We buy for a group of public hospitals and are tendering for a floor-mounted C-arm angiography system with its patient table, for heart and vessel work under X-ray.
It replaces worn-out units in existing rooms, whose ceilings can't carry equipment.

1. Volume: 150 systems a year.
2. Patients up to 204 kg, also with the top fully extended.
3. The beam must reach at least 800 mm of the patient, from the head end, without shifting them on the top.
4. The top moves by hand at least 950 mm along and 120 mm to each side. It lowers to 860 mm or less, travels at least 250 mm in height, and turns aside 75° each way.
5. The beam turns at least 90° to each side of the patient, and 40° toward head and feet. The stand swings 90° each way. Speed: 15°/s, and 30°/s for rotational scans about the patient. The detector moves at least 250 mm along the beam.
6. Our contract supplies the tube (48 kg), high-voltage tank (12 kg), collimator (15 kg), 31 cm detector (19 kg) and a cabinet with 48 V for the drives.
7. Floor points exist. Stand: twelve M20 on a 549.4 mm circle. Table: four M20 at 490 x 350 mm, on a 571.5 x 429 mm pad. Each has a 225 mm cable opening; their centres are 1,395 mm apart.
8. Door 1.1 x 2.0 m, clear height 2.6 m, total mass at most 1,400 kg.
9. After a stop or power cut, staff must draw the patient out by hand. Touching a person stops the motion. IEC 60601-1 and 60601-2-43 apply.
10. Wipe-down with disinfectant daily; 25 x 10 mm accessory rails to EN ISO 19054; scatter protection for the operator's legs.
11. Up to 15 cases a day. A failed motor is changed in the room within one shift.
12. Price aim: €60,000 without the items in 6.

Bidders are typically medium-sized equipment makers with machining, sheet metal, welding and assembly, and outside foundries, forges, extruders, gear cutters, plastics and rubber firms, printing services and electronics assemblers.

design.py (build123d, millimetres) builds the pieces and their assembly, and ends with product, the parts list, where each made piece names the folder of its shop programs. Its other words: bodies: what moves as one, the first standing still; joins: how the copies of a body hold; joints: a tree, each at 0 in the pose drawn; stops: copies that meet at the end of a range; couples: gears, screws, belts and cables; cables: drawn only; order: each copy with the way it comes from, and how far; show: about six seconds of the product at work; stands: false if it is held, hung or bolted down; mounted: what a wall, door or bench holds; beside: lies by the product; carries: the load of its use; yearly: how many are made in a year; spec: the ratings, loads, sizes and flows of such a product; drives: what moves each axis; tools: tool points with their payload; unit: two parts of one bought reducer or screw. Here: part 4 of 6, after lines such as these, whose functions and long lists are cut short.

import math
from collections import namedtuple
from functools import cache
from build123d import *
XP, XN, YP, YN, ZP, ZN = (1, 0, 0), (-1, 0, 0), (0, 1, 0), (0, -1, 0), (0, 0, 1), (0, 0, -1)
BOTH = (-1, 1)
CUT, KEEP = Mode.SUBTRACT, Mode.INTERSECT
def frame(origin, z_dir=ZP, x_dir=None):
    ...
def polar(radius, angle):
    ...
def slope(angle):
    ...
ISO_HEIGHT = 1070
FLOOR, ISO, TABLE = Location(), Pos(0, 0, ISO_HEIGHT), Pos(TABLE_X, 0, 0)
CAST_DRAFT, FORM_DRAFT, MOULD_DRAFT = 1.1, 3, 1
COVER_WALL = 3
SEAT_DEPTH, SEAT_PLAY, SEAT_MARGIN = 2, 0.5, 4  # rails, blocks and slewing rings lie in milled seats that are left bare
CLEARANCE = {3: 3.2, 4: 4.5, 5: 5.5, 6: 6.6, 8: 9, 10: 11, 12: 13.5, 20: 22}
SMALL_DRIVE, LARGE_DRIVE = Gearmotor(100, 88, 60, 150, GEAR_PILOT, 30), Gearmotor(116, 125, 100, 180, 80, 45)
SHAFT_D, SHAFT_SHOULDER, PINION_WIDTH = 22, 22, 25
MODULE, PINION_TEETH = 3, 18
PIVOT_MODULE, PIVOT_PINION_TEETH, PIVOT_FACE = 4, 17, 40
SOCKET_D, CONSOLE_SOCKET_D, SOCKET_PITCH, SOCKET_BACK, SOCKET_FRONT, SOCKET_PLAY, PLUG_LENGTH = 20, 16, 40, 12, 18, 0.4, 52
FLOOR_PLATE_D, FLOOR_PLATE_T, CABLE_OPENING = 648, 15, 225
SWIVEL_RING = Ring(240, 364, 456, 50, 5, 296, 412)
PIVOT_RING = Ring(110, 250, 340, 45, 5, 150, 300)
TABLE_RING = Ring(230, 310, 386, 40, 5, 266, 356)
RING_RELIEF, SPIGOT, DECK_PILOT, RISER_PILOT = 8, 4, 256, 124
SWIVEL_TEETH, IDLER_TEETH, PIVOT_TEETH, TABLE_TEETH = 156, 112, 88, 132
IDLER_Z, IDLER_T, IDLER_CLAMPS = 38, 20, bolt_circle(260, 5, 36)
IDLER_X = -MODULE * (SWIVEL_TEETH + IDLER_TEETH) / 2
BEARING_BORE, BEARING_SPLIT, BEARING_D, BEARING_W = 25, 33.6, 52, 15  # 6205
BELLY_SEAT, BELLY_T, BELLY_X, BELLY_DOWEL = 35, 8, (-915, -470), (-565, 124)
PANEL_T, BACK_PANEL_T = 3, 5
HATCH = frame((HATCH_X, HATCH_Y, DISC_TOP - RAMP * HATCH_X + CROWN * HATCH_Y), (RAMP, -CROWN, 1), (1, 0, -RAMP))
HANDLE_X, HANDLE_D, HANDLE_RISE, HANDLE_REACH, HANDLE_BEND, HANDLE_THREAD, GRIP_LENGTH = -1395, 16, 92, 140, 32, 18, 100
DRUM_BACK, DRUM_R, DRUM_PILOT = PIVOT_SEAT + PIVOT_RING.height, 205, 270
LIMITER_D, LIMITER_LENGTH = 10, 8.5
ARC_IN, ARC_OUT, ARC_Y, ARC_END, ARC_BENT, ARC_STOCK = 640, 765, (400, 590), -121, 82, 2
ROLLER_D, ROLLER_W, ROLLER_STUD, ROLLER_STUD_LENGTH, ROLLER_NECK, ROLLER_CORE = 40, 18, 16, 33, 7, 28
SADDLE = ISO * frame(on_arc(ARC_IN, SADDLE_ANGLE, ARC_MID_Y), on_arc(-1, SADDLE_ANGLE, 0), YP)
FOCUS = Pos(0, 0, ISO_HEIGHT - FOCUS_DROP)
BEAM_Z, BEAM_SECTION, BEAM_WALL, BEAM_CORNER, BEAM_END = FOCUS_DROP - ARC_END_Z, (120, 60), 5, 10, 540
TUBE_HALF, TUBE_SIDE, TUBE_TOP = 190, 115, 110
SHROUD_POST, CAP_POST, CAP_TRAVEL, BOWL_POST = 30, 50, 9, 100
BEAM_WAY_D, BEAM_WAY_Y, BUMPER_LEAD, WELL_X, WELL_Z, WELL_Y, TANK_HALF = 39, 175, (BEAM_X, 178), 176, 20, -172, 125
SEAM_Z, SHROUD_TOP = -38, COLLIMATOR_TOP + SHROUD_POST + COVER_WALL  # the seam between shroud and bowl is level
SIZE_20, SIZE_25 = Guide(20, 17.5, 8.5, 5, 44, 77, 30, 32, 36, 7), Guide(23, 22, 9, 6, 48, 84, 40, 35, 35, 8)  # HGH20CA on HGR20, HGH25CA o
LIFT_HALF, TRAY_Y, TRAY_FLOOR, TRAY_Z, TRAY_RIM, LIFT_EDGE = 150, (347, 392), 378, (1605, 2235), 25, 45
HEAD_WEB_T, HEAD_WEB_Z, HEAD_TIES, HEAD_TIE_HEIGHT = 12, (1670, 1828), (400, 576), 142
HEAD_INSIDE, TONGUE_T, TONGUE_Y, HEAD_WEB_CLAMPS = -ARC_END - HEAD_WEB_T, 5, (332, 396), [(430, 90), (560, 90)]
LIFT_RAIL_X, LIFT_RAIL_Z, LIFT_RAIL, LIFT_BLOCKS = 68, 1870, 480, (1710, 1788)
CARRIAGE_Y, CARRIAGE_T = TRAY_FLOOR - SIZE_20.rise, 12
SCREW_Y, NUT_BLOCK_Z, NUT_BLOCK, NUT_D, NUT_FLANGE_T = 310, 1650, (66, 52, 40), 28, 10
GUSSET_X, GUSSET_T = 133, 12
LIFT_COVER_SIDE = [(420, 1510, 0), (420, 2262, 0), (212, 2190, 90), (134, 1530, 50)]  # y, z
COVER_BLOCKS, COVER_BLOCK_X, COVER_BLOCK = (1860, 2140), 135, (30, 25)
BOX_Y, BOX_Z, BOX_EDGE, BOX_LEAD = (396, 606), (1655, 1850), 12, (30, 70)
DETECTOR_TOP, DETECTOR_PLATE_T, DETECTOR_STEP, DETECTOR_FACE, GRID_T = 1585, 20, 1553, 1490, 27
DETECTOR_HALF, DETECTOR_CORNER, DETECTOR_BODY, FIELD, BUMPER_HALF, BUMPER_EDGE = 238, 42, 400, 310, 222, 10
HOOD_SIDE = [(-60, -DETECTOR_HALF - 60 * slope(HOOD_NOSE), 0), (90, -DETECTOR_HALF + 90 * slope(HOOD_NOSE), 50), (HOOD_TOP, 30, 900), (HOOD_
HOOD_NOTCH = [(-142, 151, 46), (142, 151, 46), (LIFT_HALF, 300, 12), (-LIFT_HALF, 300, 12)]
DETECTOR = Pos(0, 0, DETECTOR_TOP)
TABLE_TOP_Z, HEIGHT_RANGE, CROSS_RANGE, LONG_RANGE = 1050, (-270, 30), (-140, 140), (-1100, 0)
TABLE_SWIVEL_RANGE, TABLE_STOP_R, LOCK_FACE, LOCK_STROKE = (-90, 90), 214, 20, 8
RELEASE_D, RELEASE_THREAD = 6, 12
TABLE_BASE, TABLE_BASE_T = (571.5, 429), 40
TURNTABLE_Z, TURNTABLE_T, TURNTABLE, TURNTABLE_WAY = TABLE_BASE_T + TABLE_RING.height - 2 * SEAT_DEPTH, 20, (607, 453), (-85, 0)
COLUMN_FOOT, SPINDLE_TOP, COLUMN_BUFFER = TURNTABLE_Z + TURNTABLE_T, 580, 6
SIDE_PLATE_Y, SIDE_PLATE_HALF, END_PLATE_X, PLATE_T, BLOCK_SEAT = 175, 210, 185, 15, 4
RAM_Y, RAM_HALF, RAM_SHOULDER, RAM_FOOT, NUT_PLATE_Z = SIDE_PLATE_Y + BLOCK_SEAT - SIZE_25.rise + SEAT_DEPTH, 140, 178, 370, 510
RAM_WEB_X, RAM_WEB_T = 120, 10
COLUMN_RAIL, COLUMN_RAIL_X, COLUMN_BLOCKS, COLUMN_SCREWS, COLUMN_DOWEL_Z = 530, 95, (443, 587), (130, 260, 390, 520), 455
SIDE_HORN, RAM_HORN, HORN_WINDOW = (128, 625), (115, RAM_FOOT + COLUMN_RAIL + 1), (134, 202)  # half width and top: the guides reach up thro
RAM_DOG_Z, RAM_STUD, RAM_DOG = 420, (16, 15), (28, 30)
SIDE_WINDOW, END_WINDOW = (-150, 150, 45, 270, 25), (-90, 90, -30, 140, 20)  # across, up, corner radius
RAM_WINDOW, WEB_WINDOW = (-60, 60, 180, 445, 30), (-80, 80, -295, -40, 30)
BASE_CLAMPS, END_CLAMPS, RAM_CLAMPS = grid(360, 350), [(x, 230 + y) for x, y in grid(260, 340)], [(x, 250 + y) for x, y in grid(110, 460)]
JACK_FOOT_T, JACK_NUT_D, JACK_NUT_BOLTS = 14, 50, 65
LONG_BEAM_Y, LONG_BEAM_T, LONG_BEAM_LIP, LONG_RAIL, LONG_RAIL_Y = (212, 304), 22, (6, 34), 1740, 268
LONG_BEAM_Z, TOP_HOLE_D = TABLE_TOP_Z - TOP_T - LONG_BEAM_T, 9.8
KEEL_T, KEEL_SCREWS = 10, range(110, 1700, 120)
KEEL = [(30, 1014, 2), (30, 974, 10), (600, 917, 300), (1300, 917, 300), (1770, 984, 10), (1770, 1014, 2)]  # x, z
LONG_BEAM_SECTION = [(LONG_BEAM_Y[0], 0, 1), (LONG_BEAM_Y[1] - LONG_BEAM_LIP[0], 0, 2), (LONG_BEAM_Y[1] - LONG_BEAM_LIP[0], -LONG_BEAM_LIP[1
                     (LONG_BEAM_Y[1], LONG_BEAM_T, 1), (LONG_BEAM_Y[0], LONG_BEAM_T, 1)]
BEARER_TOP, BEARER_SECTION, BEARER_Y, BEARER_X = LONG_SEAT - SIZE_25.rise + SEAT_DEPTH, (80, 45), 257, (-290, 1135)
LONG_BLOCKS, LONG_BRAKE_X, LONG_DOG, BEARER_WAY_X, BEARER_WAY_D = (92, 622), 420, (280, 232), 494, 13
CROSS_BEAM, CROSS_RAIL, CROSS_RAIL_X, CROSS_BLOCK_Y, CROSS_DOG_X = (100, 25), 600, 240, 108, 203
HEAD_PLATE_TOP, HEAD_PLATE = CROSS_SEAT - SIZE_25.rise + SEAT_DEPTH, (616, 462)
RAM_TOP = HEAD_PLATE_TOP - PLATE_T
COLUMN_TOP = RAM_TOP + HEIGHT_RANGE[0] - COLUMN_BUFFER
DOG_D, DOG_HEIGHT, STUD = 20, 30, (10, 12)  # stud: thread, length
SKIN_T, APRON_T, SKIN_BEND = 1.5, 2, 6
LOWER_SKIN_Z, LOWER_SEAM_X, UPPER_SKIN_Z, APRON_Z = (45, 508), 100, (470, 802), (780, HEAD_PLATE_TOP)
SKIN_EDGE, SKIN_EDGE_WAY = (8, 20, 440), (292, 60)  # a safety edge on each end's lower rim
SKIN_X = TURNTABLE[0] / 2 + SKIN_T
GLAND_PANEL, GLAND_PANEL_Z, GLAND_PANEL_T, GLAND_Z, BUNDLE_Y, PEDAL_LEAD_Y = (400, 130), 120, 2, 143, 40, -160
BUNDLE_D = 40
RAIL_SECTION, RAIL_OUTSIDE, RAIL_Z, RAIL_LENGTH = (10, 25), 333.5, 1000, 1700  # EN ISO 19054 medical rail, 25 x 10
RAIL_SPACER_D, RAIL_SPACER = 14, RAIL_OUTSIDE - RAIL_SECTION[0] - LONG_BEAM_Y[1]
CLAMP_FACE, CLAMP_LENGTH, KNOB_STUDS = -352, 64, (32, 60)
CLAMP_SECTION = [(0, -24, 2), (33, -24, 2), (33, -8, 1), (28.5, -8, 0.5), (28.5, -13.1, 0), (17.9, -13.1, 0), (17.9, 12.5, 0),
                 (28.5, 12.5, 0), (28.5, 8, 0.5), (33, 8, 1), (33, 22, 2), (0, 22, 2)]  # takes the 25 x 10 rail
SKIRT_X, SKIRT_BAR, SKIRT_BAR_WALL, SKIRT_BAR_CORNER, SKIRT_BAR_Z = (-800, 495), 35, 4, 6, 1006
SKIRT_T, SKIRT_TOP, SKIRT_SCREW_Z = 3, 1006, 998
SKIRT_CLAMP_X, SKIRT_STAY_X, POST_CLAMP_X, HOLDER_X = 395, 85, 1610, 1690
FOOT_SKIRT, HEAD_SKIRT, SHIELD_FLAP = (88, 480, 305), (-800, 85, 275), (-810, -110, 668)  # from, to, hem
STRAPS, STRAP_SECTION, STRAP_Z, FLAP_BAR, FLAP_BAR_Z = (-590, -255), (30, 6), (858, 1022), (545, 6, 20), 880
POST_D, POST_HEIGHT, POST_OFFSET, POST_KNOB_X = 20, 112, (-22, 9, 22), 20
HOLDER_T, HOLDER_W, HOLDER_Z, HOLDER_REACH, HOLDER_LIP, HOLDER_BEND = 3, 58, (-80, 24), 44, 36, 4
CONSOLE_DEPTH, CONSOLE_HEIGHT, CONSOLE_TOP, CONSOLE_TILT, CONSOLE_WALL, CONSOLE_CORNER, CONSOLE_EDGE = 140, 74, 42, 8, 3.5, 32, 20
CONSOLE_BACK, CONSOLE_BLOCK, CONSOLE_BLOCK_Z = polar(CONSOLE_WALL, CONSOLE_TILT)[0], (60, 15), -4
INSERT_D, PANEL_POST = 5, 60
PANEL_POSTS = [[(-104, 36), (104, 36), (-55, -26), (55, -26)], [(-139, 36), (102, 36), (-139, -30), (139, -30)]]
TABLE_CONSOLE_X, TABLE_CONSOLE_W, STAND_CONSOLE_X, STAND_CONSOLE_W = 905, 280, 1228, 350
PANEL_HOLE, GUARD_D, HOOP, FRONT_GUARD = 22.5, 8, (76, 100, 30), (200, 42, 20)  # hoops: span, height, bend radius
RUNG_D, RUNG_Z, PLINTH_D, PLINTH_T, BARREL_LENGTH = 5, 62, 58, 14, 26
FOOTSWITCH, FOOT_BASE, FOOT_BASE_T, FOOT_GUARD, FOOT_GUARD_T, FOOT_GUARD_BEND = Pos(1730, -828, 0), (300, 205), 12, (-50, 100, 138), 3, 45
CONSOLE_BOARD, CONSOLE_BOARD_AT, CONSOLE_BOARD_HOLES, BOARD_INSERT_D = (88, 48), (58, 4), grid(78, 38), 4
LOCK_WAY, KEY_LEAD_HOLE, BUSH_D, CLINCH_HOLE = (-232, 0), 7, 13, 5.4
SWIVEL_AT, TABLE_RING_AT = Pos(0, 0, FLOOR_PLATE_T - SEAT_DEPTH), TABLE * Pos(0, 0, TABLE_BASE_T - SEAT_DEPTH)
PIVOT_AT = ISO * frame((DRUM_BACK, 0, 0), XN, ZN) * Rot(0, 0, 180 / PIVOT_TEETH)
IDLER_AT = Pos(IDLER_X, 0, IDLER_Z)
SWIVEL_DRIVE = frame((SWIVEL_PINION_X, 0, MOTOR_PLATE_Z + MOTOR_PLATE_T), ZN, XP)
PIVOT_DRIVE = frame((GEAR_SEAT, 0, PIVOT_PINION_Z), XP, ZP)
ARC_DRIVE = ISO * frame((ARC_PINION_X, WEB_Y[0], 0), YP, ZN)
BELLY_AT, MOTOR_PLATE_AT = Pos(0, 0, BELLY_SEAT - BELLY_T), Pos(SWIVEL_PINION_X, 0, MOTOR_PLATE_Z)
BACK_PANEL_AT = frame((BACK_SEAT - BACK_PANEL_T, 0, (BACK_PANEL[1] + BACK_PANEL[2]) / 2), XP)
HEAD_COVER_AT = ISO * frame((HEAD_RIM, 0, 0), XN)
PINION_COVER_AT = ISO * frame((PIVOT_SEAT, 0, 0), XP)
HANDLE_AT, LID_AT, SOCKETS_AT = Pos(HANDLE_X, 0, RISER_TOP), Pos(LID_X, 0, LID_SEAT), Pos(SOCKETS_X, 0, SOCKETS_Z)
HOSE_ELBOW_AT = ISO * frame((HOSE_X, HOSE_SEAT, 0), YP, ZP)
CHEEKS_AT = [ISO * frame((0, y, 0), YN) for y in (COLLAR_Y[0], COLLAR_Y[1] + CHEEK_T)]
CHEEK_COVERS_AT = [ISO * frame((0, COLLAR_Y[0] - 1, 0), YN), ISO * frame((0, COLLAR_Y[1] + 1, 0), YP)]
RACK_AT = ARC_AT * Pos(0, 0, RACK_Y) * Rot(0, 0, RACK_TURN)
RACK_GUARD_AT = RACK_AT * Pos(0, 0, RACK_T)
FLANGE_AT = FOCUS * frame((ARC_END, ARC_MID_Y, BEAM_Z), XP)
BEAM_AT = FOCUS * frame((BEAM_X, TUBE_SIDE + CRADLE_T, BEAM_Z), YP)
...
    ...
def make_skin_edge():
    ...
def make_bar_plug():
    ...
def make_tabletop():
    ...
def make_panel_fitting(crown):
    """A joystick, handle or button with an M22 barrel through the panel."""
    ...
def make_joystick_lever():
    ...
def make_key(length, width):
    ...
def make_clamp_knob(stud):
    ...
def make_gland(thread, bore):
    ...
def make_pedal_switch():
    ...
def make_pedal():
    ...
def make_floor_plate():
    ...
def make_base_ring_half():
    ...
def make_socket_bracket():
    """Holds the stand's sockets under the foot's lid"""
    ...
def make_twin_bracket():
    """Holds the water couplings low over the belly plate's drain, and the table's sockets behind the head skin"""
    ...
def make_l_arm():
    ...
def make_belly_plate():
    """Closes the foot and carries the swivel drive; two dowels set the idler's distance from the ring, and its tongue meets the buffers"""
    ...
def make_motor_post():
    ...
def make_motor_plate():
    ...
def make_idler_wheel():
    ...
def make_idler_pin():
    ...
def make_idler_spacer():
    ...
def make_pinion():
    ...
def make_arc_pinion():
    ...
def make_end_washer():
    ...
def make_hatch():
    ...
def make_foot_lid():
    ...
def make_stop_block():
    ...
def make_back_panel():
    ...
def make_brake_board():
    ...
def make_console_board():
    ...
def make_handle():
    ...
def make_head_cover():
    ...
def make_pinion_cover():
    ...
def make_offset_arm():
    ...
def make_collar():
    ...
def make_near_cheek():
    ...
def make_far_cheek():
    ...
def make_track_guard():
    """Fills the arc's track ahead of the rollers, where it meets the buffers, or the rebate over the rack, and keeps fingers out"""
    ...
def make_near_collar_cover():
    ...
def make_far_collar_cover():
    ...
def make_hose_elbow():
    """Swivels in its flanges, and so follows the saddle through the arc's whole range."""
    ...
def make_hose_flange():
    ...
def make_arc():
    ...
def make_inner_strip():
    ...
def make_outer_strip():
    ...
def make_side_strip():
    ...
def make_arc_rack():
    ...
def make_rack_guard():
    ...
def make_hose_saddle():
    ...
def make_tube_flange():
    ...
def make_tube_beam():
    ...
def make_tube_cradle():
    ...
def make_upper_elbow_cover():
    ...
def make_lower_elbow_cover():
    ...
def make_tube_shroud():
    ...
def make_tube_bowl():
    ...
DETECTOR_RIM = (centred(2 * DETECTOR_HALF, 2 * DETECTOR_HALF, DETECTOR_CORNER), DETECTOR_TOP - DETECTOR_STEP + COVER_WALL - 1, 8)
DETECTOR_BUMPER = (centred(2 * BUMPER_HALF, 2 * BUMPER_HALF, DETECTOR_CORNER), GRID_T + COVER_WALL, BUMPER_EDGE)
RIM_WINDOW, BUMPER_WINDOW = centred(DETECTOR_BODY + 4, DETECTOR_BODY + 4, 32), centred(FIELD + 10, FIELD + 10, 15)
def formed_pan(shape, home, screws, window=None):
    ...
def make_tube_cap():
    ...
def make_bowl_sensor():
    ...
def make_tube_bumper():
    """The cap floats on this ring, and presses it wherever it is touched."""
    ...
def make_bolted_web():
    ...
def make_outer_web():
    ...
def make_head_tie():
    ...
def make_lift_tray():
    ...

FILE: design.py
def make_lift_carriage():
    top, drop = HEAD_WEB_Z[1] - HEAD_WEB_Z[0], NUT_BLOCK_Z - HEAD_WEB_Z[0]
    side = [(40, drop, 4), (40, 0, 4), (HEAD_INSIDE, 0, 3), (HEAD_INSIDE, top, 3), (38, top, 4), (38, 34, 5)]
    with BuildPart() as part:
        pad(side + [(-x, y, r) for x, y, r in reversed(side)], 0, CARRIAGE_T)
        clearance_holes(part, CARRIAGE_AT, "Lift block screw")
        tapped_holes(part, CARRIAGE_AT, "Carriage screw")
        tapped_holes(part, CARRIAGE_AT, "Nut block screw", through=CARRIAGE_T)
    return part.part


def make_nut_block():
    with BuildPart() as part:
        pad(centred(*NUT_BLOCK[:2]), 0, NUT_BLOCK[2])
        Hole(NUT_D / 2)
        clearance_holes(part, NUT_BLOCK_AT, "Nut block screw")
        tapped_holes(part, NUT_BLOCK_AT, "Ball nut screw")
    return part.part


def make_gusset():
    with BuildPart() as part:
        pad([(0, 0, 0), (0, 200, 0), (-40, 200, 8), (-138, 40, 8), (-138, 0, 0)], 0, GUSSET_T)
        tapped_holes(part, AT["Gusset"][0], "Gusset screw", "Detector plate screw")
    return part.part


def make_detector_plate():
    side = [(LIFT_HALF - 7, -130, 20), (LIFT_HALF - 7, DETECTOR_HALF + 5, 50), (LIFT_HALF + 4, TRAY_Y[0], 50), (LIFT_HALF + 4, TRAY_Y[1], 6)]
    with BuildPart() as part:
        pad(side + [(-x, y, r) for x, y, r in reversed(side)], 0, DETECTOR_PLATE_T)
        pad(oblong(-70, 70, -80, 215, 25), 0, DETECTOR_PLATE_T, mode=CUT)
        clearance_holes(part, DETECTOR, "Detector screw")
        tapped_holes(part, DETECTOR, "Hood post")
        clearance_holes(part, DETECTOR, "Detector plate screw", sunk=8)
    return part.part


def lift_cover_body(wall=0):
    half = lambda y: LIFT_HALF + (y - TRAY_Y[0] + 1) * slope(FORM_DRAFT)
    plan = [(y, s * half(y), 0) for y, s in ((50, -1), (400, -1), (400, 1), (50, 1))]
    side = [(y, z - TRAY_Z[0], r) for y, z, r in LIFT_COVER_SIDE]
    return Plane.YZ.location * crossed(side, plan, LIFT_EDGE - wall, inset=(wall, wall), open_at=400 - wall)


def make_lift_cover():
    with BuildPart() as part:
        add(lift_cover_body())
        add(lift_cover_body(COVER_WALL), mode=CUT)
        pad(oblong(-200, 200, 0, TRAY_Y[0] - 1), 1, 700, mode=KEEP)
    return part.part


def make_cover_block():
    """Bonded into the lift cover"""
    wall = lambda z: LIFT_HALF - COVER_WALL - COVER_BLOCK_X - 0.05 - (z - 1) * slope(FORM_DRAFT)
    with BuildPart() as part:
        pad([(-9, 0, 0), (wall(0), 0, 0), (wall(COVER_BLOCK[1]), COVER_BLOCK[1], 0), (-9, COVER_BLOCK[1], 0)], -COVER_BLOCK[0] / 2, COVER_BLOCK[0] / 2, Plane.XZ)
        tapped_holes(part, AT["Cover block"][0], "Lift cover screw")
    return part.part


def hood_body(wall=0):
    plan = [(z, s * (DETECTOR_HALF - z * slope(FORM_DRAFT)), 0) for z, s in ((-40, -1), (200, -1), (200, 1), (-40, 1))]
    return frame((0, 0, 0), XN, ZP) * crossed(HOOD_SIDE, plan, DETECTOR_CORNER - wall, inset=(wall, wall), open_at=wall - 40)


def make_detector_hood():
    with BuildPart() as part:
        add(hood_body())
        add(hood_body(COVER_WALL), mode=CUT)
        pad(centred(600, 600), 0, 200, mode=KEEP)
        pad(HOOD_NOTCH, 0, 200, mode=CUT)
        clearance_holes(part, DETECTOR, "Hood screw")
        plain_holes(part, seats("Hood key", DETECTOR), KEY_LEAD_HOLE, -5, 1)
    return part.part


def make_detector_rim():
    return formed_pan(DETECTOR_RIM, RIM_AT, "Rim screw", RIM_WINDOW)


def make_detector_bumper():
    return formed_pan(DETECTOR_BUMPER, BUMPER_AT, "Grid screw", BUMPER_WINDOW)


def box_body(wall=0, below=0):
    shape = oblong(-LIFT_HALF, LIFT_HALF, BOX_Z[0] - BOX_Z[1], 0, BOX_EDGE + 5)
    return frame((0, 0, 0), YP) * pan(shape, BOX_Y[1] - BOX_Y[0], BOX_EDGE, wall, MOULD_DRAFT, below)


def make_box_cover():
    low, high = (ISO_HEIGHT + math.sqrt(radius**2 - LIFT_HALF**2) - BOX_Z[0] for radius in (ARC_IN - 2, ARC_OUT + 4))
    end = ARC_Y[1] - BOX_Y[0] + 2
    with BuildPart() as part:
        add(box_body())
        add(box_body(COVER_WALL, 1), mode=CUT)
        for at in seats("Box cover screw", BOX_AT):
            moulded_boss(15, BOX_Y[0] - HEAD_TIES[1] - HEAD_WEB_T, BOX_Y[0] - BOX_Y[1] + 1, (at.position.X, at.position.Z), Plane.XZ)
        pad([(-20, low - 3, 0), (end, low, 6), (end, high, 6), (-20, high + 3, 0)], -LIFT_HALF - 1, -LIFT_HALF + 16, Plane.YZ, CUT)
        boss(KEY_LEAD_HOLE, -1, 10, BOX_LEAD, Plane(Rot(MOULD_DRAFT, 0, 0)), CUT)
        clearance_holes(part, BOX_AT, "Box cover screw", sunk=16, draft=MOULD_DRAFT)
    return part.part


def make_box_bumper():
    with BuildPart() as part:
        pad(oblong(-LIFT_HALF - 12, LIFT_HALF + 12, 40, BOX_Y[1] - BOX_Y[0] + 20, 30), -25, 0)
        fillet(part.edges().filter_by(Plane.XY), 10)
    return part.part


# ---- Table
TURNTABLE_SEAT = (TABLE_RING.bore - SEAT_MARGIN, TABLE_RING.race + SEAT_MARGIN)
SIDE_GROOVES = [seat_groove(s * COLUMN_RAIL_X, SIZE_25.block_width, SIDE_WINDOW[3], SIDE_HORN[1] - COLUMN_FOOT) for s in BOTH]
RAM_GROOVES = [seat_groove(s * COLUMN_RAIL_X, SIZE_25.width, 0, RAM_HORN[1] - RAM_FOOT, 1) for s in BOTH]
HEAD_GROOVES = [seat_groove(s * CROSS_RAIL_X, SIZE_25.block_width, -HEAD_PLATE[1] / 2, HEAD_PLATE[1] / 2) for s in BOTH]
CROSS_BEAM_GROOVE = seat_groove(0, SIZE_25.width, -CROSS_RAIL / 2, CROSS_RAIL / 2)


def bearer_groove(side):
    return [(x, y, r) for y, x, r in seat_groove(side * (LONG_RAIL_Y - BEARER_Y), SIZE_25.block_width, *BEARER_X)]


def long_beam_groove(side):
    return [(x, y, r) for y, x, r in seat_groove(side * LONG_RAIL_Y, SIZE_25.width, -LONG_RAIL / 2, LONG_RAIL / 2)]


def make_table_base():
    with BuildPart() as part:
        pad(centred(*TABLE_BASE, 10), 0, TABLE_BASE_T)
        Hole(CABLE_OPENING / 2)
        boss(TABLE_RING.outside + SEAT_MARGIN, TABLE_BASE_T - SEAT_DEPTH, TABLE_BASE_T, mode=CUT)
        with Locations(*BASE_CLAMPS):
            Hole(CLEARANCE[8] / 2)
        clearance_holes(part, TABLE, "Table bolt", sunk=TABLE_BASE_T)
        tapped_holes(part, TABLE, "Table ring screw", through=TABLE_BASE_T)
        tapped_holes(part, TABLE, "Table buffer")
    return part.part


def make_turntable():
    with BuildPart() as part:
        pad(centred(*TURNTABLE, 10), 0, TURNTABLE_T)
        turned(oblong(TURNTABLE_SEAT[0] / 2, TURNTABLE_SEAT[1] / 2, 0, SEAT_DEPTH), CUT)
        boss(52, 0, TURNTABLE_T, TURNTABLE_WAY, mode=CUT)
        boss(20, 0, TURNTABLE_T, LOCK_WAY, mode=CUT)
        clearance_holes(part, TURNTABLE_AT, "Turntable screw", sunk=11)
        clearance_holes(part, TURNTABLE_AT, "Swivel lock screw")
        tapped_holes(part, TURNTABLE_AT, "Jack screw", "Earth screw", "Bracket screw", "Table dog", "Table sensor", through=TURNTABLE_T)
        tapped_holes(part, TURNTABLE_AT, "Lower skin screw", "Gland panel screw")
    return part.part


def make_side_plate():
    """The blocks bear on the edges of its grooves, on one plate toward the head and on the other toward the foot: the top's overhang needs no friction."""
    with BuildPart() as part:
        pad(oblong(-SIDE_PLATE_HALF, SIDE_PLATE_HALF, 0, COLUMN_TOP - COLUMN_FOOT), 0, PLATE_T)
        pad(oblong(-SIDE_HORN[0], SIDE_HORN[0], 100, SIDE_HORN[1] - COLUMN_FOOT, 4), 0, PLATE_T)
        pad(oblong(*SIDE_WINDOW), 0, PLATE_T, mode=CUT)
        for groove in SIDE_GROOVES:
            pad(groove, 0, BLOCK_SEAT, mode=CUT)
        clearance_holes(part, AT["Side plate"][0], "Column block screw", "Column screw")
        slip_holes(part, AT["Side plate"][0], "Column dowel")
        tapped_holes(part, AT["Side plate"][0], "Column stop screw", through=PLATE_T)
        tapped_holes(part, AT["Side plate"][0], "Column buffer")
    return part.part


def make_end_plate():
    with BuildPart() as part:
        pad(oblong(-SIDE_PLATE_Y, SIDE_PLATE_Y, 0, COLUMN_TOP - COLUMN_FOOT), 0, PLATE_T)
        pad(oblong(*END_WINDOW), 0, PLATE_T, mode=CUT)
        with Locations(*END_CLAMPS):
            Hole(CLEARANCE[8] / 2)
        plain_holes(part, seats("Cable bush", END_PLATES_AT[0]), BUSH_D, -PLATE_T, 0)
        tapped_holes(part, END_PLATES_AT[0], "Board post", "Junction screw", "Column screw")
        dowel_holes(part, END_PLATES_AT[0], "Column dowel")
    return part.part


def make_ram_side():
    top = RAM_TOP - RAM_FOOT
    side = [(RAM_HALF, 0, 4), (RAM_HALF, top - 90, 20), (RAM_SHOULDER, top - 20, 10), (RAM_SHOULDER, top, 0), (RAM_HORN[0], top, 0), (RAM_HORN[0], RAM_HORN[1] - RAM_FOOT, 4)]
    with BuildPart() as part:
        pad(side + [(-x, y, r) for x, y, r in reversed(side)], 0, PLATE_T)
        pad(oblong(*RAM_WINDOW), 0, PLATE_T, mode=CUT)
        for groove in RAM_GROOVES:
            pad(groove, PLATE_T - SEAT_DEPTH, PLATE_T, mode=CUT)
        with Locations(*RAM_CLAMPS):
            Hole(CLEARANCE[8] / 2)
        tapped_holes(part, AT["Ram side"][0], "Column rail screw", "Ram dog", through=PLATE_T)
        tapped_holes(part, AT["Ram side"][0], "Ram hood screw")
    return part.part


def make_ram_web():
    with BuildPart() as part:
        pad(oblong(PLATE_T - RAM_Y, RAM_Y - PLATE_T, NUT_PLATE_Z - RAM_TOP - 20, 0), 0, RAM_WEB_T)
        pad(oblong(*WEB_WINDOW), 0, RAM_WEB_T, mode=CUT)
    return part.part


def make_nut_plate():
    with BuildPart() as part:
        pad(centred(2 * RAM_WEB_X, 2 * (RAM_Y - PLATE_T), 10), 0, PLATE_T)
        Hole(JACK_NUT_D / 2 + 0.5)
        clearance_holes(part, NUT_PLATE_AT, "Jack nut screw")
    return part.part


def make_head_plate():
    with BuildPart() as part:
        pad(centred(*HEAD_PLATE, 10), 0, PLATE_T)
        Hole(80)
        for s, groove in zip(BOTH, HEAD_GROOVES):
            inner, outer = s * (RAM_Y - PLATE_T), s * HORN_WINDOW[1]
            pad(oblong(-HORN_WINDOW[0], HORN_WINDOW[0], inner, outer, 6), 0, PLATE_T, mode=CUT)
            pad(groove, PLATE_T - SEAT_DEPTH, PLATE_T, mode=CUT)
            boss(KEY_LEAD_HOLE, 0, PLATE_T, [s * c for c in SKIN_EDGE_WAY], mode=CUT)
        plain_holes(part, seats("Cable bush", HEAD_PLATE_AT), BUSH_D, -PLATE_T, 0)
        clearance_holes(part, HEAD_PLATE_AT, "Cross block screw")
        tapped_holes(part, HEAD_PLATE_AT, "Cross dog", "Earth screw", "Read head screw", through=PLATE_T)
        tapped_holes(part, HEAD_PLATE_AT, "Apron screw", "Junction screw")
    return part.part


def make_stop_dog():
    with BuildPart() as part:
        turned(dog_profile(*STUD, DOG_D, DOG_HEIGHT))
    return part.part


def make_ram_dog():
    with BuildPart() as part:
        turned(dog_profile(*RAM_STUD, *RAM_DOG))
    return part.part


def make_cross_beam():
    with BuildPart() as part:
        pad(centred(CROSS_BEAM[0], CROSS_RAIL), 0, CROSS_BEAM[1])
        pad(CROSS_BEAM_GROOVE, 0, SEAT_DEPTH, mode=CUT)
        clearance_holes(part, CROSS_BEAMS_AT[1], "Bearer screw")
        tapped_holes(part, CROSS_BEAMS_AT[1], "Cross rail screw", "Cross buffer", "Junction screw", "Earth screw")
    return part.part


def bearer(side):
    home, (_, height) = BEARERS_AT[side > 0], BEARER_SECTION
    with BuildPart() as part:
        pad(centred(*BEARER_SECTION), *BEARER_X, Plane.YZ)
        pad(bearer_groove(side), height / 2 - SEAT_DEPTH, height, mode=CUT)
        boss(BEARER_WAY_D, -height, height, (BEARER_WAY_X, side * (LONG_RAIL_Y - BEARER_Y)), mode=CUT)
        clearance_holes(part, home, "Long block screw", sunk=11)
        tapped_holes(part, home, "Bearer screw", "Long dog", "Read head screw")
    return part.part


def make_near_bearer():
    return bearer(-1)


def make_far_bearer():
    return bearer(1)


def long_beam(side):
    with BuildPart() as part:
        pad([(side * y, z, r) for y, z, r in LONG_BEAM_SECTION], -LONG_RAIL / 2, LONG_RAIL / 2, Plane.YZ)
        pad(long_beam_groove(side), 0, SEAT_DEPTH, mode=CUT)
        clearance_holes(part, LONG_BEAM_AT, "Top screw", sunk=10)
        plain_holes(part, seats("Top screw", LONG_BEAM_AT), TOP_HOLE_D, -LONG_BEAM_T, 1)
        tapped_holes(part, LONG_BEAM_AT, "Long rail screw", "Long buffer", through=LONG_BEAM_T)
        tapped_holes(part, LONG_BEAM_AT, "Keel screw", "Accessory rail screw", "Earth screw")
    return part.part


def make_near_long_beam():
    return long_beam(-1)


def make_far_long_beam():
    return long_beam(1)


def make_beam_keel():
    """A steel web on edge that stiffens the long beam under the patient's overhang."""
    with BuildPart() as part:
        pad(KEEL, 0, KEEL_T)
        clearance_holes(part, AT["Beam keel"][0], "Keel screw")
    return part.part


Skin = namedtuple("Skin", "back half end thickness bend z")  # a sheet bent to a U: inside of its back at x, inside half width, x of its legs' ends
HEAD_SKIN = Skin(TURNTABLE[0] / 2, TURNTABLE[1] / 2, 0.5 - LOWER_SEAM_X, SKIN_T, SKIN_BEND, LOWER_SKIN_Z)
FOOT_SKIN = HEAD_SKIN._replace(end=0.5 + LOWER_SEAM_X)
APRON = Skin(HEAD_PLATE[0] / 2, HEAD_PLATE[1] / 2, 0.5, APRON_T, SKIN_BEND, APRON_Z)
UPPER_SKIN = Skin(APRON.back + APRON_T, APRON.half + APRON_T + 0.5, 0.5, SKIN_T, SKIN_BEND, UPPER_SKIN_Z)
RAM_HOOD, RAM_HOOD_AT = Skin(RAM_HORN[1], HORN_WINDOW[1] + 6, HEAD_PLATE_TOP + 1, SKIN_T, SKIN_BEND, (-182, 182)), TABLE * frame((0, 0, 0), XP, ZP)


def bent_skin(skin):
    back, half, end, t, r, z = skin
    side = [(back, half, r), (end, half, 0), (end, half + t, 0), (back + t, half + t, r + t)]
    pad(side + [(x, -y, c) for x, y, c in reversed(side)], *z)


def make_head_skin():
    with BuildPart() as part:
        bent_skin(HEAD_SKIN)
        boss(RELEASE_D + 3, 0, SKIN_X, (0, RELEASE_AT.position.Z), Plane.YZ, CUT)
        clearance_holes(part, TABLE * Rot(0, 0, 180), "Lower skin screw")
    return part.part


def make_foot_skin():
    with BuildPart() as part:
        bent_skin(FOOT_SKIN)
        pad(oblong(-178, 178, GLAND_Z - 36, GLAND_Z + 36, 8), 0, SKIN_X, Plane.YZ, CUT)
        clearance_holes(part, TABLE, "Lower skin screw", "Gland panel screw")
    return part.part


def make_apron():
    with BuildPart() as part:
        bent_skin(APRON)
        pad(oblong(SKIN_EDGE_WAY[1] - 7, SKIN_EDGE_WAY[1] + 7, APRON_Z[0] - 10, APRON_Z[0] + 18, 4), 0, APRON.back + 10, Plane.YZ, CUT)  # lets the safety edge's lead pass
        clearance_holes(part, AT["Apron"][0], "Apron screw")
        plain_holes(part, seats("Apron nut", AT["Apron"][0]), CLINCH_HOLE, -APRON_T, 0)
    return part.part


def make_upper_skin():
    with BuildPart() as part:
        bent_skin(UPPER_SKIN)
        clearance_holes(part, AT["Apron"][0], "Upper skin screw")
    return part.part


def make_ram_hood():
    """Keeps hands from where the column's guides come up through the head plate"""
    with BuildPart() as part:
        bent_skin(RAM_HOOD)
        clearance_holes(part, RAM_HOOD_AT, "Ram hood screw")
        plain_holes(part, seats("Cable bush", RAM_HOOD_AT), BUSH_D, -SKIN_T, 0)
    return part.part


def make_gland_panel():
    with BuildPart() as part:
        pad(centred(*GLAND_PANEL, 6), 0, GLAND_PANEL_T)
        for y, thread in ((BUNDLE_Y, 50), (PEDAL_LEAD_Y, 16)):
            boss(thread + 0.4, 0, GLAND_PANEL_T, (y, GLAND_Z - GLAND_PANEL_Z), mode=CUT)
        clearance_holes(part, GLAND_PANEL_AT, "Gland panel screw")
    return part.part


# ---- What hangs on the table's rail
def make_accessory_rail():
    with BuildPart() as part:
        pad(centred(*RAIL_SECTION, 1), -RAIL_LENGTH / 2, RAIL_LENGTH / 2, Plane.YZ)
        clearance_holes(part, AT["Accessory rail"][0], "Accessory rail screw", sunk=7)
    return part.part


def make_rail_spacer():
    return make_sleeve(CLEARANCE[6], RAIL_SPACER_D, 0, RAIL_SPACER)


def clamp_body():
    pad(CLAMP_SECTION, -CLAMP_LENGTH / 2, CLAMP_LENGTH / 2, Plane.YZ)


def make_rail_clamp():
    with BuildPart() as part:
        clamp_body()
        boss(8, -30, -10, (0, RAIL_FRONT + RAIL_SECTION[0] / 2), mode=CUT)
        clearance_holes(part, CONSOLES_AT[0], "Console screw", sunk=10)
    return part.part


def make_knob_clamp():
    with BuildPart() as part:
        clamp_body()
        boss(8, -20, 0, plane=Plane.XZ, mode=CUT)
        clearance_holes(part, CONSOLES_AT[0], "Console screw", sunk=10)
    return part.part


def make_post_clamp():
    with BuildPart() as part:
        clamp_body()
        boss(8, -20, 0, (POST_KNOB_X, 0), Plane.XZ, CUT)
        cut_holes(part, [Pos(*POST_OFFSET)], tap_profile(10, 1, -15))
    return part.part


def make_rail_post():
    with BuildPart() as part:
        turned(dog_profile(*STUD, POST_D, POST_HEIGHT))
    return part.part


def make_cable_holder():
    t, r, (low, high) = HOLDER_T, HOLDER_BEND, HOLDER_Z
    with BuildPart() as part:
        pad([(0, high, 0), (0, low, r + t), (-HOLDER_REACH, low, r + t), (-HOLDER_REACH, low + HOLDER_LIP, 0), (t - HOLDER_REACH, low + HOLDER_LIP, 0), (t - HOLDER_REACH, low + t, r), (-t, low + t, r), (-t, high, 0)],
            -HOLDER_W / 2, HOLDER_W / 2, Plane.YZ)
        clearance_holes(part, on_rail(HOLDER_X), "Holder screw")
    return part.part


def make_skirt_bar():
    room = SKIRT_BAR - 2 * SKIRT_BAR_WALL
    with BuildPart() as part:
        pad(centred(SKIRT_BAR, SKIRT_BAR, SKIRT_BAR_CORNER), *SKIRT_X, Plane.YZ)
        pad(centred(room, room, SKIRT_BAR_CORNER - SKIRT_BAR_WALL), *SKIRT_X, Plane.YZ, CUT)
        boss(CLEARANCE[8], -SKIRT_BAR, SKIRT_BAR, (SKIRT_CLAMP_X, RAIL_Z - SKIRT_BAR_Z), Plane.XZ, CUT)
        tapped_holes(part, SKIRT_BAR_AT, "Skirt clamp screw", "Skirt screw", "Flap screw", "Strap screw", through=SKIRT_BAR_WALL)
    return part.part


KNOB_NOTCH = oblong(SKIRT_CLAMP_X - 6, SKIRT_CLAMP_X + 6, RAIL_Z - SKIRT_TOP - 6, 10, 5)


def lead_rubber_panel(size, home, *screws):
    with BuildPart() as part:
        pad([(size[0], size[2] - SKIRT_TOP, 14), (size[1], size[2] - SKIRT_TOP, 14), (size[1], 0, 3), (size[0], 0, 3)], 0, SKIRT_T)
        pad(KNOB_NOTCH, 0, SKIRT_T, mode=CUT)
        clearance_holes(part, home, *screws)
    return part.part


def make_foot_skirt():
    return lead_rubber_panel(FOOT_SKIRT, SKIRT_AT, "Skirt screw")


def make_head_skirt():
    return lead_rubber_panel(HEAD_SKIRT, SKIRT_AT, "Skirt screw", "Flap screw", "Strap screw")


def make_shield_flap():
    return lead_rubber_panel(SHIELD_FLAP, FLAP_AT, "Flap screw", "Strap screw")


def make_shield_strap():
    with BuildPart() as part:
        pad(centred(*STRAP_SECTION), 0, STRAP_Z[1] - STRAP_Z[0])
        clearance_holes(part, AT["Shield strap"][0], "Strap screw")
        tapped_holes(part, AT["Shield strap"][0], "Flap bar screw", through=STRAP_SECTION[1])
    return part.part


def make_flap_bar():
    with BuildPart() as part:
        Box(*FLAP_BAR)
        clearance_holes(part, FLAP_BAR_AT, "Flap bar screw")
    return part.part


def console_body(width, wall=0, below=0):
    """Its draft equals its tilt, so that its back lies flat on the clamp."""
    return pan(centred(width, CONSOLE_DEPTH, CONSOLE_CORNER), CONSOLE_HEIGHT, CONSOLE_EDGE, wall, CONSOLE_TILT, below)


def console_tub(which, width):
    with BuildPart() as part:
        add(console_body(width))
        add(console_body(width, CONSOLE_WALL, 1), mode=CUT)
        for d, posts in ((INSERT_D, PANEL_POSTS[which]), (BOARD_INSERT_D, [(CONSOLE_BOARD_AT[0] + x, CONSOLE_BOARD_AT[1] + y) for x, y in CONSOLE_BOARD_HOLES])):
            for x, y in posts:
                moulded_boss(2 * d, PANEL_POST, CONSOLE_HEIGHT - 2, (x, -y))
                boss(d, PANEL_POST, CONSOLE_HEIGHT - CONSOLE_WALL, (x, -y), mode=CUT)
        Hole((CONSOLE_SOCKET_D + SOCKET_PLAY) / 2)
        clearance_holes(part, TUBS_AT[which], "Console screw")
    return part.part


def make_table_console():
    return console_tub(0, TABLE_CONSOLE_W)


def make_stand_console():
    return console_tub(1, STAND_CONSOLE_W)


def make_console_block():
    """Leads a hand's force from the panel to the rail clamp, past the moulded wall"""
    width, depth = CONSOLE_BLOCK
    top = lambda z: CONSOLE_TOP + polar(CONSOLE_DEPTH / 2, CONSOLE_TILT)[1] - CONSOLE_BLOCK_Z - (CONSOLE_BACK + z) * slope(CONSOLE_TILT)
    with BuildPart() as part:
        pad([(0, 0, 0), (top(0), 0, 0), (top(depth), depth, 0), (0, depth, 0)], -width / 2, width / 2, Plane.XZ)
        tapped_holes(part, AT["Console block"][0], "Console screw", "Earth screw", through=depth)
        tapped_holes(part, AT["Console block"][0], "Console block screw")
    return part.part


def console_panel(which, width):
    with BuildPart() as part:
        pad(centred(width, CONSOLE_DEPTH, CONSOLE_CORNER), 0, PANEL_T)
        plain_holes(part, seats("Panel nut", PANELS_AT[which]), PANEL_HOLE, -5, 1)
        if which:
            plain_holes(part, seats("Console key", PANELS_AT[which]), KEY_LEAD_HOLE, -5, 1)
        clearance_holes(part, PANELS_AT[which], "Panel screw", "Console block screw", *([] if which else ["Guard screw"]))
    return part.part


def make_table_panel():
    return console_panel(0, TABLE_CONSOLE_W)


def make_stand_panel():
    return console_panel(1, STAND_CONSOLE_W)


def guard(span, height, bend):
    with BuildPart() as part:
        with BuildLine(Plane.XZ) as path:
            FilletPolyline((-span / 2, 0), (-span / 2, height), (span / 2, height), (span / 2, 0), radius=bend)
        with BuildSketch(), Locations((-span / 2, 0)):
            Circle(GUARD_D / 2)
        sweep(path=path.wire())
        cut_holes(part, [frame((s * span / 2, 0, 0), ZN) for s in BOTH], tap_profile(4, 1, -9))
    return part.part


def make_guard_hoop():
    with BuildPart() as part:
        add(guard(*HOOP))
        boss(RUNG_D + 0.1, -HOOP[0], HOOP[0], (0, RUNG_Z), Plane.YZ, CUT)
    return part.part


def make_guard_rung():
    reach = (HOOP[0] + GUARD_D) / 2 - 1
    with BuildPart() as part:
        boss(RUNG_D, -reach, reach)
    return part.part


def make_joystick_plinth():
    with BuildPart() as part:
        turned([(PANEL_HOLE / 2, 0), (PLINTH_D / 2, 0), (PLINTH_D / 2 - 4, PLINTH_T, 4), (PANEL_HOLE / 2, PLINTH_T)])
    return part.part


def make_front_guard():
    return guard(*FRONT_GUARD)


def make_foot_base():
    with BuildPart() as part:
        pad(centred(*FOOT_BASE, 2), 0, FOOT_BASE_T)
        clearance_holes(part, FOOTSWITCH, "Pedal screw", sunk=7)
        tapped_holes(part, FOOTSWITCH, "Foot guard screw")
    return part.part


FOOT_HOOD = Skin(FOOT_GUARD[2] - FOOT_GUARD_T, FOOT_BASE[0] / 2, 1, FOOT_GUARD_T, FOOT_GUARD_BEND, FOOT_GUARD[:2])
FOOT_GUARD_AT = FOOTSWITCH * frame((0, 0, 0), YP, ZP)


def make_foot_guard():
    with BuildPart() as part:
        bent_skin(FOOT_HOOD)
        clearance_holes(part, FOOT_GUARD_AT, "Foot guard screw")
    return part.part

if __name__ == "__main__":
    assembly = Compound(children=[
        FLOOR * make_floor_plate(),  # Floor plate-1
        *copies_of("Base ring half", make_base_ring_half()),  # Base ring half
        SOCKETS_AT * make_socket_bracket(),  # Socket bracket-1
        *copies_of("Twin bracket", make_twin_bracket()),  # Twin bracket
        *copies_of("Water coupling", make_socket(SOCKET_D)),  # Water coupling
        *copies_of("Generator socket", make_socket(SOCKET_D)),  # Generator socket
        *copies_of("Motor socket", make_socket(SOCKET_D)),  # Motor socket
        *copies_of("Signal socket", make_socket(SOCKET_D)),  # Signal socket
        *copies_of("Jack socket", make_socket(SOCKET_D)),  # Jack socket
        *copies_of("Table socket", make_socket(SOCKET_D)),  # Table socket
        *copies_of("Socket nut", make_nut(SOCKET_D, 24, 4)),  # Socket nut
        *copies_of("Junction box", make_junction_box()),  # Junction box
        *copies_of("Sensor nut", make_nut(12, 18, 6)),  # Sensor nut
        SWIVEL_AT * make_outer_ring(SWIVEL_RING, SWIVEL_AT, "Swivel ring screw", MODULE, SWIVEL_TEETH, IDLER_T),  # Swivel gear ring-1
        SWIVEL_AT * make_inner_ring(SWIVEL_RING, PORTS["swivel ring"], DECK_PILOT),  # Swivel inner ring-1
        FLOOR * make_l_arm(),  # L arm-1
        BELLY_AT * make_belly_plate(),  # Belly plate-1
        *copies_of("Belly dowel", make_dowel()),  # Belly dowel
        *copies_of("Motor post", make_motor_post()),  # Motor post
        MOTOR_PLATE_AT * make_motor_plate(),  # Motor plate-1
        IDLER_AT * Rot(0, 0, 180 / IDLER_TEETH) * make_idler_wheel(),  # Idler wheel-1
        IDLER_AT * make_idler_pin(),  # Idler pin-1
        Pos(IDLER_X, 0, BELLY_SEAT) * make_idler_spacer(),  # Idler spacer-1
        IDLER_AT * make_sleeve(BEARING_BORE, BEARING_SPLIT, 0, BEARING_W),  # Idler bearing inner-1
        IDLER_AT * make_sleeve(BEARING_SPLIT + 0.1, BEARING_D, 0, BEARING_W),  # Idler bearing outer-1
        SWIVEL_DRIVE * make_gearmotor(SMALL_DRIVE, "Swivel drive screw", output_encoder=True),  # Swivel gearmotor-1
        SWIVEL_DRIVE * make_output_shaft(),  # Swivel output shaft-1
        SWIVEL_DRIVE * Pos(0, 0, SHAFT_SHOULDER) * make_pinion(),  # Pinion-1
        *copies_of("End washer", make_end_washer()),  # End washer
        HATCH * make_hatch(),  # Hatch-1
        LID_AT * make_foot_lid(),  # Foot lid-1
        *copies_of("Stop block", make_stop_block()),  # Stop block
        BACK_PANEL_AT * make_back_panel(),  # Back panel-1
        *copies_of("Brake board", make_brake_board()),  # Brake board
        HANDLE_AT * make_handle(),  # Handle-1
        HANDLE_AT * frame((GRIP_LENGTH - HANDLE_REACH, 0, HANDLE_RISE), XN) * make_handle_grip(),  # Handle grip-1
        HEAD_COVER_AT * make_head_cover(),  # Head cover-1
        PINION_COVER_AT * make_pinion_cover(),  # Pinion cover-1
        PIVOT_DRIVE * make_gearmotor(LARGE_DRIVE, "Pivot drive screw"),  # Pivot gearmotor-1
        PIVOT_DRIVE * make_pinion_shaft(),  # Pivot output shaft-1
        PIVOT_AT * make_inner_ring(PIVOT_RING, PORTS["pivot ring"], RISER_PILOT),  # Pivot inner ring-1
        PIVOT_AT * make_outer_ring(PIVOT_RING, PIVOT_AT, "Drum screw", PIVOT_MODULE, PIVOT_TEETH, PIVOT_FACE, DRUM_PILOT),  # Pivot gear ring-1
        ISO * make_offset_arm(),  # Offset arm-1
        ISO * make_collar(),  # Collar-1
        *copies_of("Collar dowel", make_dowel()),  # Collar dowel
        CHEEKS_AT[0] * make_near_cheek(),  # Near cheek-1
        CHEEKS_AT[1] * make_far_cheek(),  # Far cheek-1
        CHEEK_COVERS_AT[0] * make_near_collar_cover(),  # Near collar cover-1
        CHEEK_COVERS_AT[1] * make_far_collar_cover(),  # Far collar cover-1
        *copies_of("Track guard", make_track_guard()),  # Track guard
        *copies_of("Follower stud", make_roller_stud(False)),  # Follower stud
        *copies_of("Follower ring", make_load_roller()),  # Follower ring
        *copies_of("Roller stud", make_roller_stud(True)),  # Roller stud
        *copies_of("Load roller", make_load_roller()),  # Load roller
        *copies_of("Side roller", make_side_roller()),  # Side roller
        *copies_of("Roller nut", make_nut(ROLLER_STUD, 24, 14.8)),  # Roller nut
        ARC_DRIVE * make_gearmotor(SMALL_DRIVE, "Arc drive screw"),  # Arc gearmotor-1
        ARC_DRIVE * make_output_shaft(),  # Arc output shaft-1
        ARC_DRIVE * Pos(0, 0, SHAFT_SHOULDER) * make_arc_pinion(),  # Arc pinion-1
        HOSE_ELBOW_AT * make_hose_elbow(),  # Hose elbow-1
        *copies_of("Hose flange", make_hose_flange()),  # Hose flange
        *copies_of("Swivel felt", make_swivel_felt()),  # Swivel felt
        *copies_of("Hose clip", make_hose_clip()),  # Hose clip
        ISO * make_arc(),  # Arc-1
        *copies_of("Arc dowel", make_dowel()),  # Arc dowel
        *copies_of("Inner strip", make_inner_strip()),  # Inner strip
        *copies_of("Outer strip", make_outer_strip()),  # Outer strip
        *copies_of("Side strip", make_side_strip()),  # Side strip
        RACK_AT * make_arc_rack(),  # Arc rack-1
        RACK_GUARD_AT * make_rack_guard(),  # Rack guard-1
        SADDLE * make_hose_saddle(),  # Hose saddle-1
        FLANGE_AT * make_tube_flange(),  # Tube flange-1
        BEAM_AT * make_tube_beam(),  # Tube beam-1
        CRADLE_AT * make_tube_cradle(),  # Tube cradle-1
        *copies_of("Beam bush", make_bush(BEAM_WAY_D - 2, BEAM_WAY_D + 0.3, BEAM_WALL + 1, BEAM_WAY_D + 3, 2)),  # Beam bush
        FOCUS * make_xray_tube(),  # X ray tube-1
        FOCUS * make_high_voltage_tank(),  # High voltage tank-1
        FOCUS * make_heat_exchanger(),  # Heat exchanger-1
        FOCUS * make_collimator(),  # Collimator-1
        SHROUD_AT * make_tube_shroud(),  # Tube shroud-1
        BOWL_AT * make_tube_bowl(),  # Tube bowl-1
        FOCUS * Pos(0, 0, -TUBE_TOP - BOWL_POST) * make_bowl_sensor(),  # Bowl sensor-1
        FOCUS * Pos(0, 0, SHROUD_TOP) * make_tube_bumper(),  # Tube bumper-1
        CAP_AT * make_tube_cap(),  # Tube cap-1
        *copies_of("Cap post", make_nut(5, 8, CAP_POST)),  # Cap post
        ELBOW_AT * make_upper_elbow_cover(),  # Upper elbow cover-1
        ELBOW_AT * make_lower_elbow_cover(),  # Lower elbow cover-1
        HEAD_WEBS_AT[0] * make_bolted_web(),  # Bolted web-1
        HEAD_WEBS_AT[1] * make_outer_web(),  # Outer web-1
        *copies_of("Head tie", make_head_tie()),  # Head tie
        BOX_AT * make_box_cover(),  # Box cover-1
        BOX_AT * Rot(MOULD_DRAFT, 0, 0) * make_box_bumper(),  # Box bumper-1
        CARRIAGE_AT * make_lift_carriage(),  # Lift carriage-1
        NUT_BLOCK_AT * make_nut_block(),  # Nut block-1
        NUT_AT * make_ball_nut(),  # Ball nut-1
        *copies_of("Lift block", make_guide_block(SIZE_20)),  # Lift block
        *copies_of("Lift rail", make_profile_rail(SIZE_20, LIFT_RAIL, "Lift rail")),  # Lift rail
        TRAY_AT * make_lift_tray(),  # Lift tray-1
        MOUNT_AT * make_screw_mount(),  # Screw mount-1
        MOUNT_AT * make_ball_screw(),  # Ball screw-1
        MOUNT_AT * make_coupling(),  # Coupling-1
        LIFT_MOTOR_AT * make_lift_motor(),  # Lift motor-1
        LIFT_MOTOR_AT * make_lift_rotor(),  # Lift rotor-1
        *copies_of("Gusset", make_gusset()),  # Gusset
        Pos(0, 0, TRAY_Z[0]) * make_lift_cover(),  # Lift cover-1
        *copies_of("Cover block", make_cover_block()),  # Cover block
        DETECTOR * make_detector_plate(),  # Detector plate-1
        DETECTOR * make_detector(),  # Detector-1
        DETECTOR * make_detector_hood(),  # Detector hood-1
        *copies_of("Hood key", make_key(70, 36)),  # Hood key
        RIM_AT * make_detector_rim(),  # Detector rim-1
        BUMPER_AT * make_scatter_grid(),  # Scatter grid-1
        BUMPER_AT * make_detector_bumper(),  # Detector bumper-1
        TABLE * make_table_base(),  # Table base-1
        TABLE_RING_AT * make_outer_ring(TABLE_RING, TABLE_RING_AT, "Table ring screw", MODULE, TABLE_TEETH, LOCK_FACE),  # Table outer ring-1
        TABLE_RING_AT * make_inner_ring(TABLE_RING, PORTS["table ring"]),  # Table inner ring-1
        TURNTABLE_AT * make_turntable(),  # Turntable-1
        LOCK_AT * make_swivel_lock(),  # Swivel lock-1
        LOCK_AT * make_lock_pawl(),  # Lock pawl-1
        RELEASE_AT * make_release_knob(),  # Release knob-1
        *copies_of("Side plate", make_side_plate()),  # Side plate
        *copies_of("End plate", make_end_plate()),  # End plate
        JACK_AT * make_jack(),  # Jack-1
        JACK_AT * make_jack_spindle(),  # Jack spindle-1
        NUT_PLATE_AT * make_jack_nut(),  # Jack nut-1
        NUT_PLATE_AT * make_nut_plate(),  # Nut plate-1
        *copies_of("Ram side", make_ram_side()),  # Ram side
        *copies_of("Ram web", make_ram_web()),  # Ram web
        *copies_of("Column rail", make_profile_rail(SIZE_25, COLUMN_RAIL, "Column rail")),  # Column rail
        *copies_of("Column block", make_guide_block(SIZE_25)),  # Column block
        *copies_of("Column dowel", make_dowel()),  # Column dowel
        *copies_of("Cable bush", make_bush(8, BUSH_D + 0.4, 10, 18, 3)),  # Cable bush
        *copies_of("Ram dog", make_ram_dog()),  # Ram dog
        HEAD_PLATE_AT * make_head_plate(),  # Head plate-1
        RAM_HOOD_AT * make_ram_hood(),  # Ram hood-1
        *copies_of("Stop dog", make_stop_dog()),  # Stop dog
        TABLE * Rot(0, 0, 180) * make_head_skin(),  # Head skin-1
        TABLE * make_foot_skin(),  # Foot skin-1
        *copies_of("Upper skin", make_upper_skin()),  # Upper skin
        *copies_of("Skin edge", make_skin_edge()),  # Skin edge
        *copies_of("Apron", make_apron()),  # Apron
        *copies_of("Apron nut", make_bush(4, CLINCH_HOLE, 0.9, 7.9, 2)),  # Apron nut
        GLAND_PANEL_AT * make_gland_panel(),  # Gland panel-1
        *copies_of("Bundle gland", make_gland(50, BUNDLE_D)),  # Bundle gland
        *copies_of("Lead gland", make_gland(16, 8)),  # Lead gland
        AT["Bundle gland"][0] * frame((0, 0, -GLAND_PANEL_T), ZN) * make_nut(50, 58, 6),  # Bundle gland nut-1
        AT["Lead gland"][0] * frame((0, 0, -GLAND_PANEL_T), ZN) * make_nut(16, 22, 5),  # Lead gland nut-1
        *copies_of("Cross beam", make_cross_beam()),  # Cross beam
        SCALES_AT[0] * make_scale(CROSS_RANGE),  # Cross scale-1
        SCALES_AT[1] * make_scale(LONG_RANGE),  # Long scale-1
        *copies_of("Read head", make_read_head()),  # Read head
        *copies_of("Cross rail", make_profile_rail(SIZE_25, CROSS_RAIL, "Cross rail")),  # Cross rail
        *copies_of("Cross block", make_guide_block(SIZE_25)),  # Cross block
        *copies_of("Cross brake", make_guide_block(SIZE_25, 110, 0)),  # Cross brake
        BEARERS_AT[0] * make_near_bearer(),  # Near bearer-1
        BEARERS_AT[1] * make_far_bearer(),  # Far bearer-1
        *copies_of("Long rail", make_profile_rail(SIZE_25, LONG_RAIL, "Long rail")),  # Long rail
        *copies_of("Long block", make_guide_block(SIZE_25)),  # Long block
        *copies_of("Long brake", make_guide_block(SIZE_25, 110, 0)),  # Long brake
        LONG_BEAM_AT * make_near_long_beam(),  # Near long beam-1
        LONG_BEAM_AT * make_far_long_beam(),  # Far long beam-1
        *copies_of("Beam keel", make_beam_keel()),  # Beam keel
        TOP_AT * make_tabletop(),  # Tabletop-1
        *copies_of("Accessory rail", make_accessory_rail()),  # Accessory rail
        *copies_of("Rail spacer", make_rail_spacer()),  # Rail spacer
        *copies_of("Rail clamp", make_rail_clamp()),  # Rail clamp
        *copies_of("Knob clamp", make_knob_clamp()),  # Knob clamp
        *copies_of("Post clamp", make_post_clamp()),  # Post clamp
        *copies_of("Clamp knob", make_clamp_knob(KNOB_STUDS[0])),  # Clamp knob
        *copies_of("Skirt knob", make_clamp_knob(KNOB_STUDS[1])),  # Skirt knob
        on_rail(POST_CLAMP_X) * Pos(*POST_OFFSET) * make_rail_post(),  # Rail post-1
        on_rail(HOLDER_X) * make_cable_holder(),  # Cable holder-1
        SKIRT_BAR_AT * make_skirt_bar(),  # Skirt bar-1
        *copies_of("Bar plug", make_bar_plug()),  # Bar plug
        SKIRT_AT * make_foot_skirt(),  # Foot skirt-1
        SKIRT_AT * make_head_skirt(),  # Head skirt-1
        FLAP_AT * make_shield_flap(),  # Shield flap-1
        *copies_of("Shield strap", make_shield_strap()),  # Shield strap
        FLAP_BAR_AT * make_flap_bar(),  # Flap bar-1
        TUBS_AT[0] * make_table_console(),  # Table console-1
        TUBS_AT[1] * make_stand_console(),  # Stand console-1
        PANELS_AT[0] * make_table_panel(),  # Table panel-1
        PANELS_AT[1] * make_stand_panel(),  # Stand panel-1
        *copies_of("Guard hoop", make_guard_hoop()),  # Guard hoop
        *copies_of("Guard rung", make_guard_rung()),  # Guard rung
        *copies_of("Joystick plinth", make_joystick_plinth()),  # Joystick plinth
        *copies_of("Front guard", make_front_guard()),  # Front guard
        *copies_of("Joystick", make_panel_fitting([(22, 0), (22, 10, 4), (15, 12, 2), (13, 22, 4), (4, 24), (4, 12), (0, 12)])),  # Joystick
        *copies_of("Joystick lever", make_joystick_lever()),  # Joystick lever
        *copies_of("Panning handle", make_panel_fitting([(16, 0), (16, 8, 3), (9, 12, 3), (9, 58, 3), (24, 62, 3), (24, 78, 9), (0, 80)])),  # Panning handle
        *copies_of("Stop button", make_panel_fitting([(15, 0), (15, 8), (9, 8), (9, 13), (19, 13), (19, 22, 4), (0, 24)])),  # Stop button
        *copies_of("Panel nut", make_nut(22, 27, 5)),  # Panel nut
        *copies_of("Console key", make_key(44, 22)),  # Console key
        *copies_of("Console socket", make_socket(CONSOLE_SOCKET_D)),  # Console socket
        *copies_of("Console socket nut", make_nut(CONSOLE_SOCKET_D, 19, 4)),  # Console socket nut
        *copies_of("Console plug", make_console_plug()),  # Console plug
        *copies_of("Console board", make_console_board()),  # Console board
        *copies_of("Board insert", make_sleeve(3, BOARD_INSERT_D, -5, 0)),  # Board insert
        *copies_of("Console block", make_console_block()),  # Console block
        *copies_of("Holder nut", make_nut(5, 8, 4.7)),  # Holder nut
        *copies_of("Limiter sleeve", make_sleeve(CLEARANCE[6], LIMITER_D, -LIMITER_LENGTH, 0)),  # Limiter sleeve
        *copies_of("Panel insert", make_sleeve(4, 5, -6, 0)),  # Panel insert
        FOOTSWITCH * make_foot_base(),  # Foot base-1
        FOOT_GUARD_AT * make_foot_guard(),  # Foot guard-1
        *copies_of("Pedal switch", make_pedal_switch()),  # Pedal switch
        *copies_of("Pedal", make_pedal()),  # Pedal
        *fasteners("Floor bolt"),  # Floor bolt
        *fasteners("Base ring screw"),  # Base ring screw
        *fasteners("Bracket screw"),  # Bracket screw
        *fasteners("Junction screw"),  # Junction screw
        *fasteners("Swivel buffer"),  # Swivel buffer
        *fasteners("Swivel ring screw"),  # Swivel ring screw
        *fasteners("Deck screw"),  # Deck screw
        *fasteners("Belly screw"),  # Belly screw
        *fasteners("Motor post screw"),  # Motor post screw
        *fasteners("Swivel drive screw"),  # Swivel drive screw
        *fasteners("Pivot drive screw"),  # Pivot drive screw
        *fasteners("Arc drive screw"),  # Arc drive screw
        *fasteners("Swivel pinion screw, thread lock"),  # Swivel pinion screw, thread lock
        *fasteners("Arc pinion screw, thread lock"),  # Arc pinion screw, thread lock
        *fasteners("Idler screw, thread lock"),  # Idler screw, thread lock
        *fasteners("Swivel sensor"),  # Swivel sensor
        *fasteners("Pivot sensor"),  # Pivot sensor
        *fasteners("Arc sensor"),  # Arc sensor
        *fasteners("Table sensor"),  # Table sensor
        *fasteners("Hatch screw"),  # Hatch screw
        *fasteners("Pivot ring screw"),  # Pivot ring screw
        *fasteners("Drum screw"),  # Drum screw
        *fasteners("Pivot buffer"),  # Pivot buffer
        *fasteners("Stop block screw"),  # Stop block screw
        *fasteners("Lid screw"),  # Lid screw
        *fasteners("Pinion cover screw"),  # Pinion cover screw
        *fasteners("Back panel screw"),  # Back panel screw
        *fasteners("Board post"),  # Board post
        *fasteners("Head post"),  # Head post
        *fasteners("Collar screw"),  # Collar screw
        *fasteners("Near cheek screw"),  # Near cheek screw
        *fasteners("Far cheek screw"),  # Far cheek screw
        *fasteners("Near cheek post"),  # Near cheek post
        *fasteners("Far cheek post"),  # Far cheek post
        *fasteners("Track guard screw"),  # Track guard screw
        *fasteners("Rack screw"),  # Rack screw
        *fasteners("Arc buffer"),  # Arc buffer
        *fasteners("Saddle screw"),  # Saddle screw
        *fasteners("Hose flange screw"),  # Hose flange screw
        *fasteners("Tube flange screw"),  # Tube flange screw
        *fasteners("Tube screw"),  # Tube screw
        *fasteners("Tank screw"),  # Tank screw
        *fasteners("Exchanger screw"),  # Exchanger screw
        *fasteners("Collimator screw"),  # Collimator screw
        *fasteners("Shroud post"),  # Shroud post
        *fasteners("Shroud screw"),  # Shroud screw
        *fasteners("Cap guide screw"),  # Cap guide screw
        *fasteners("Bowl post"),  # Bowl post
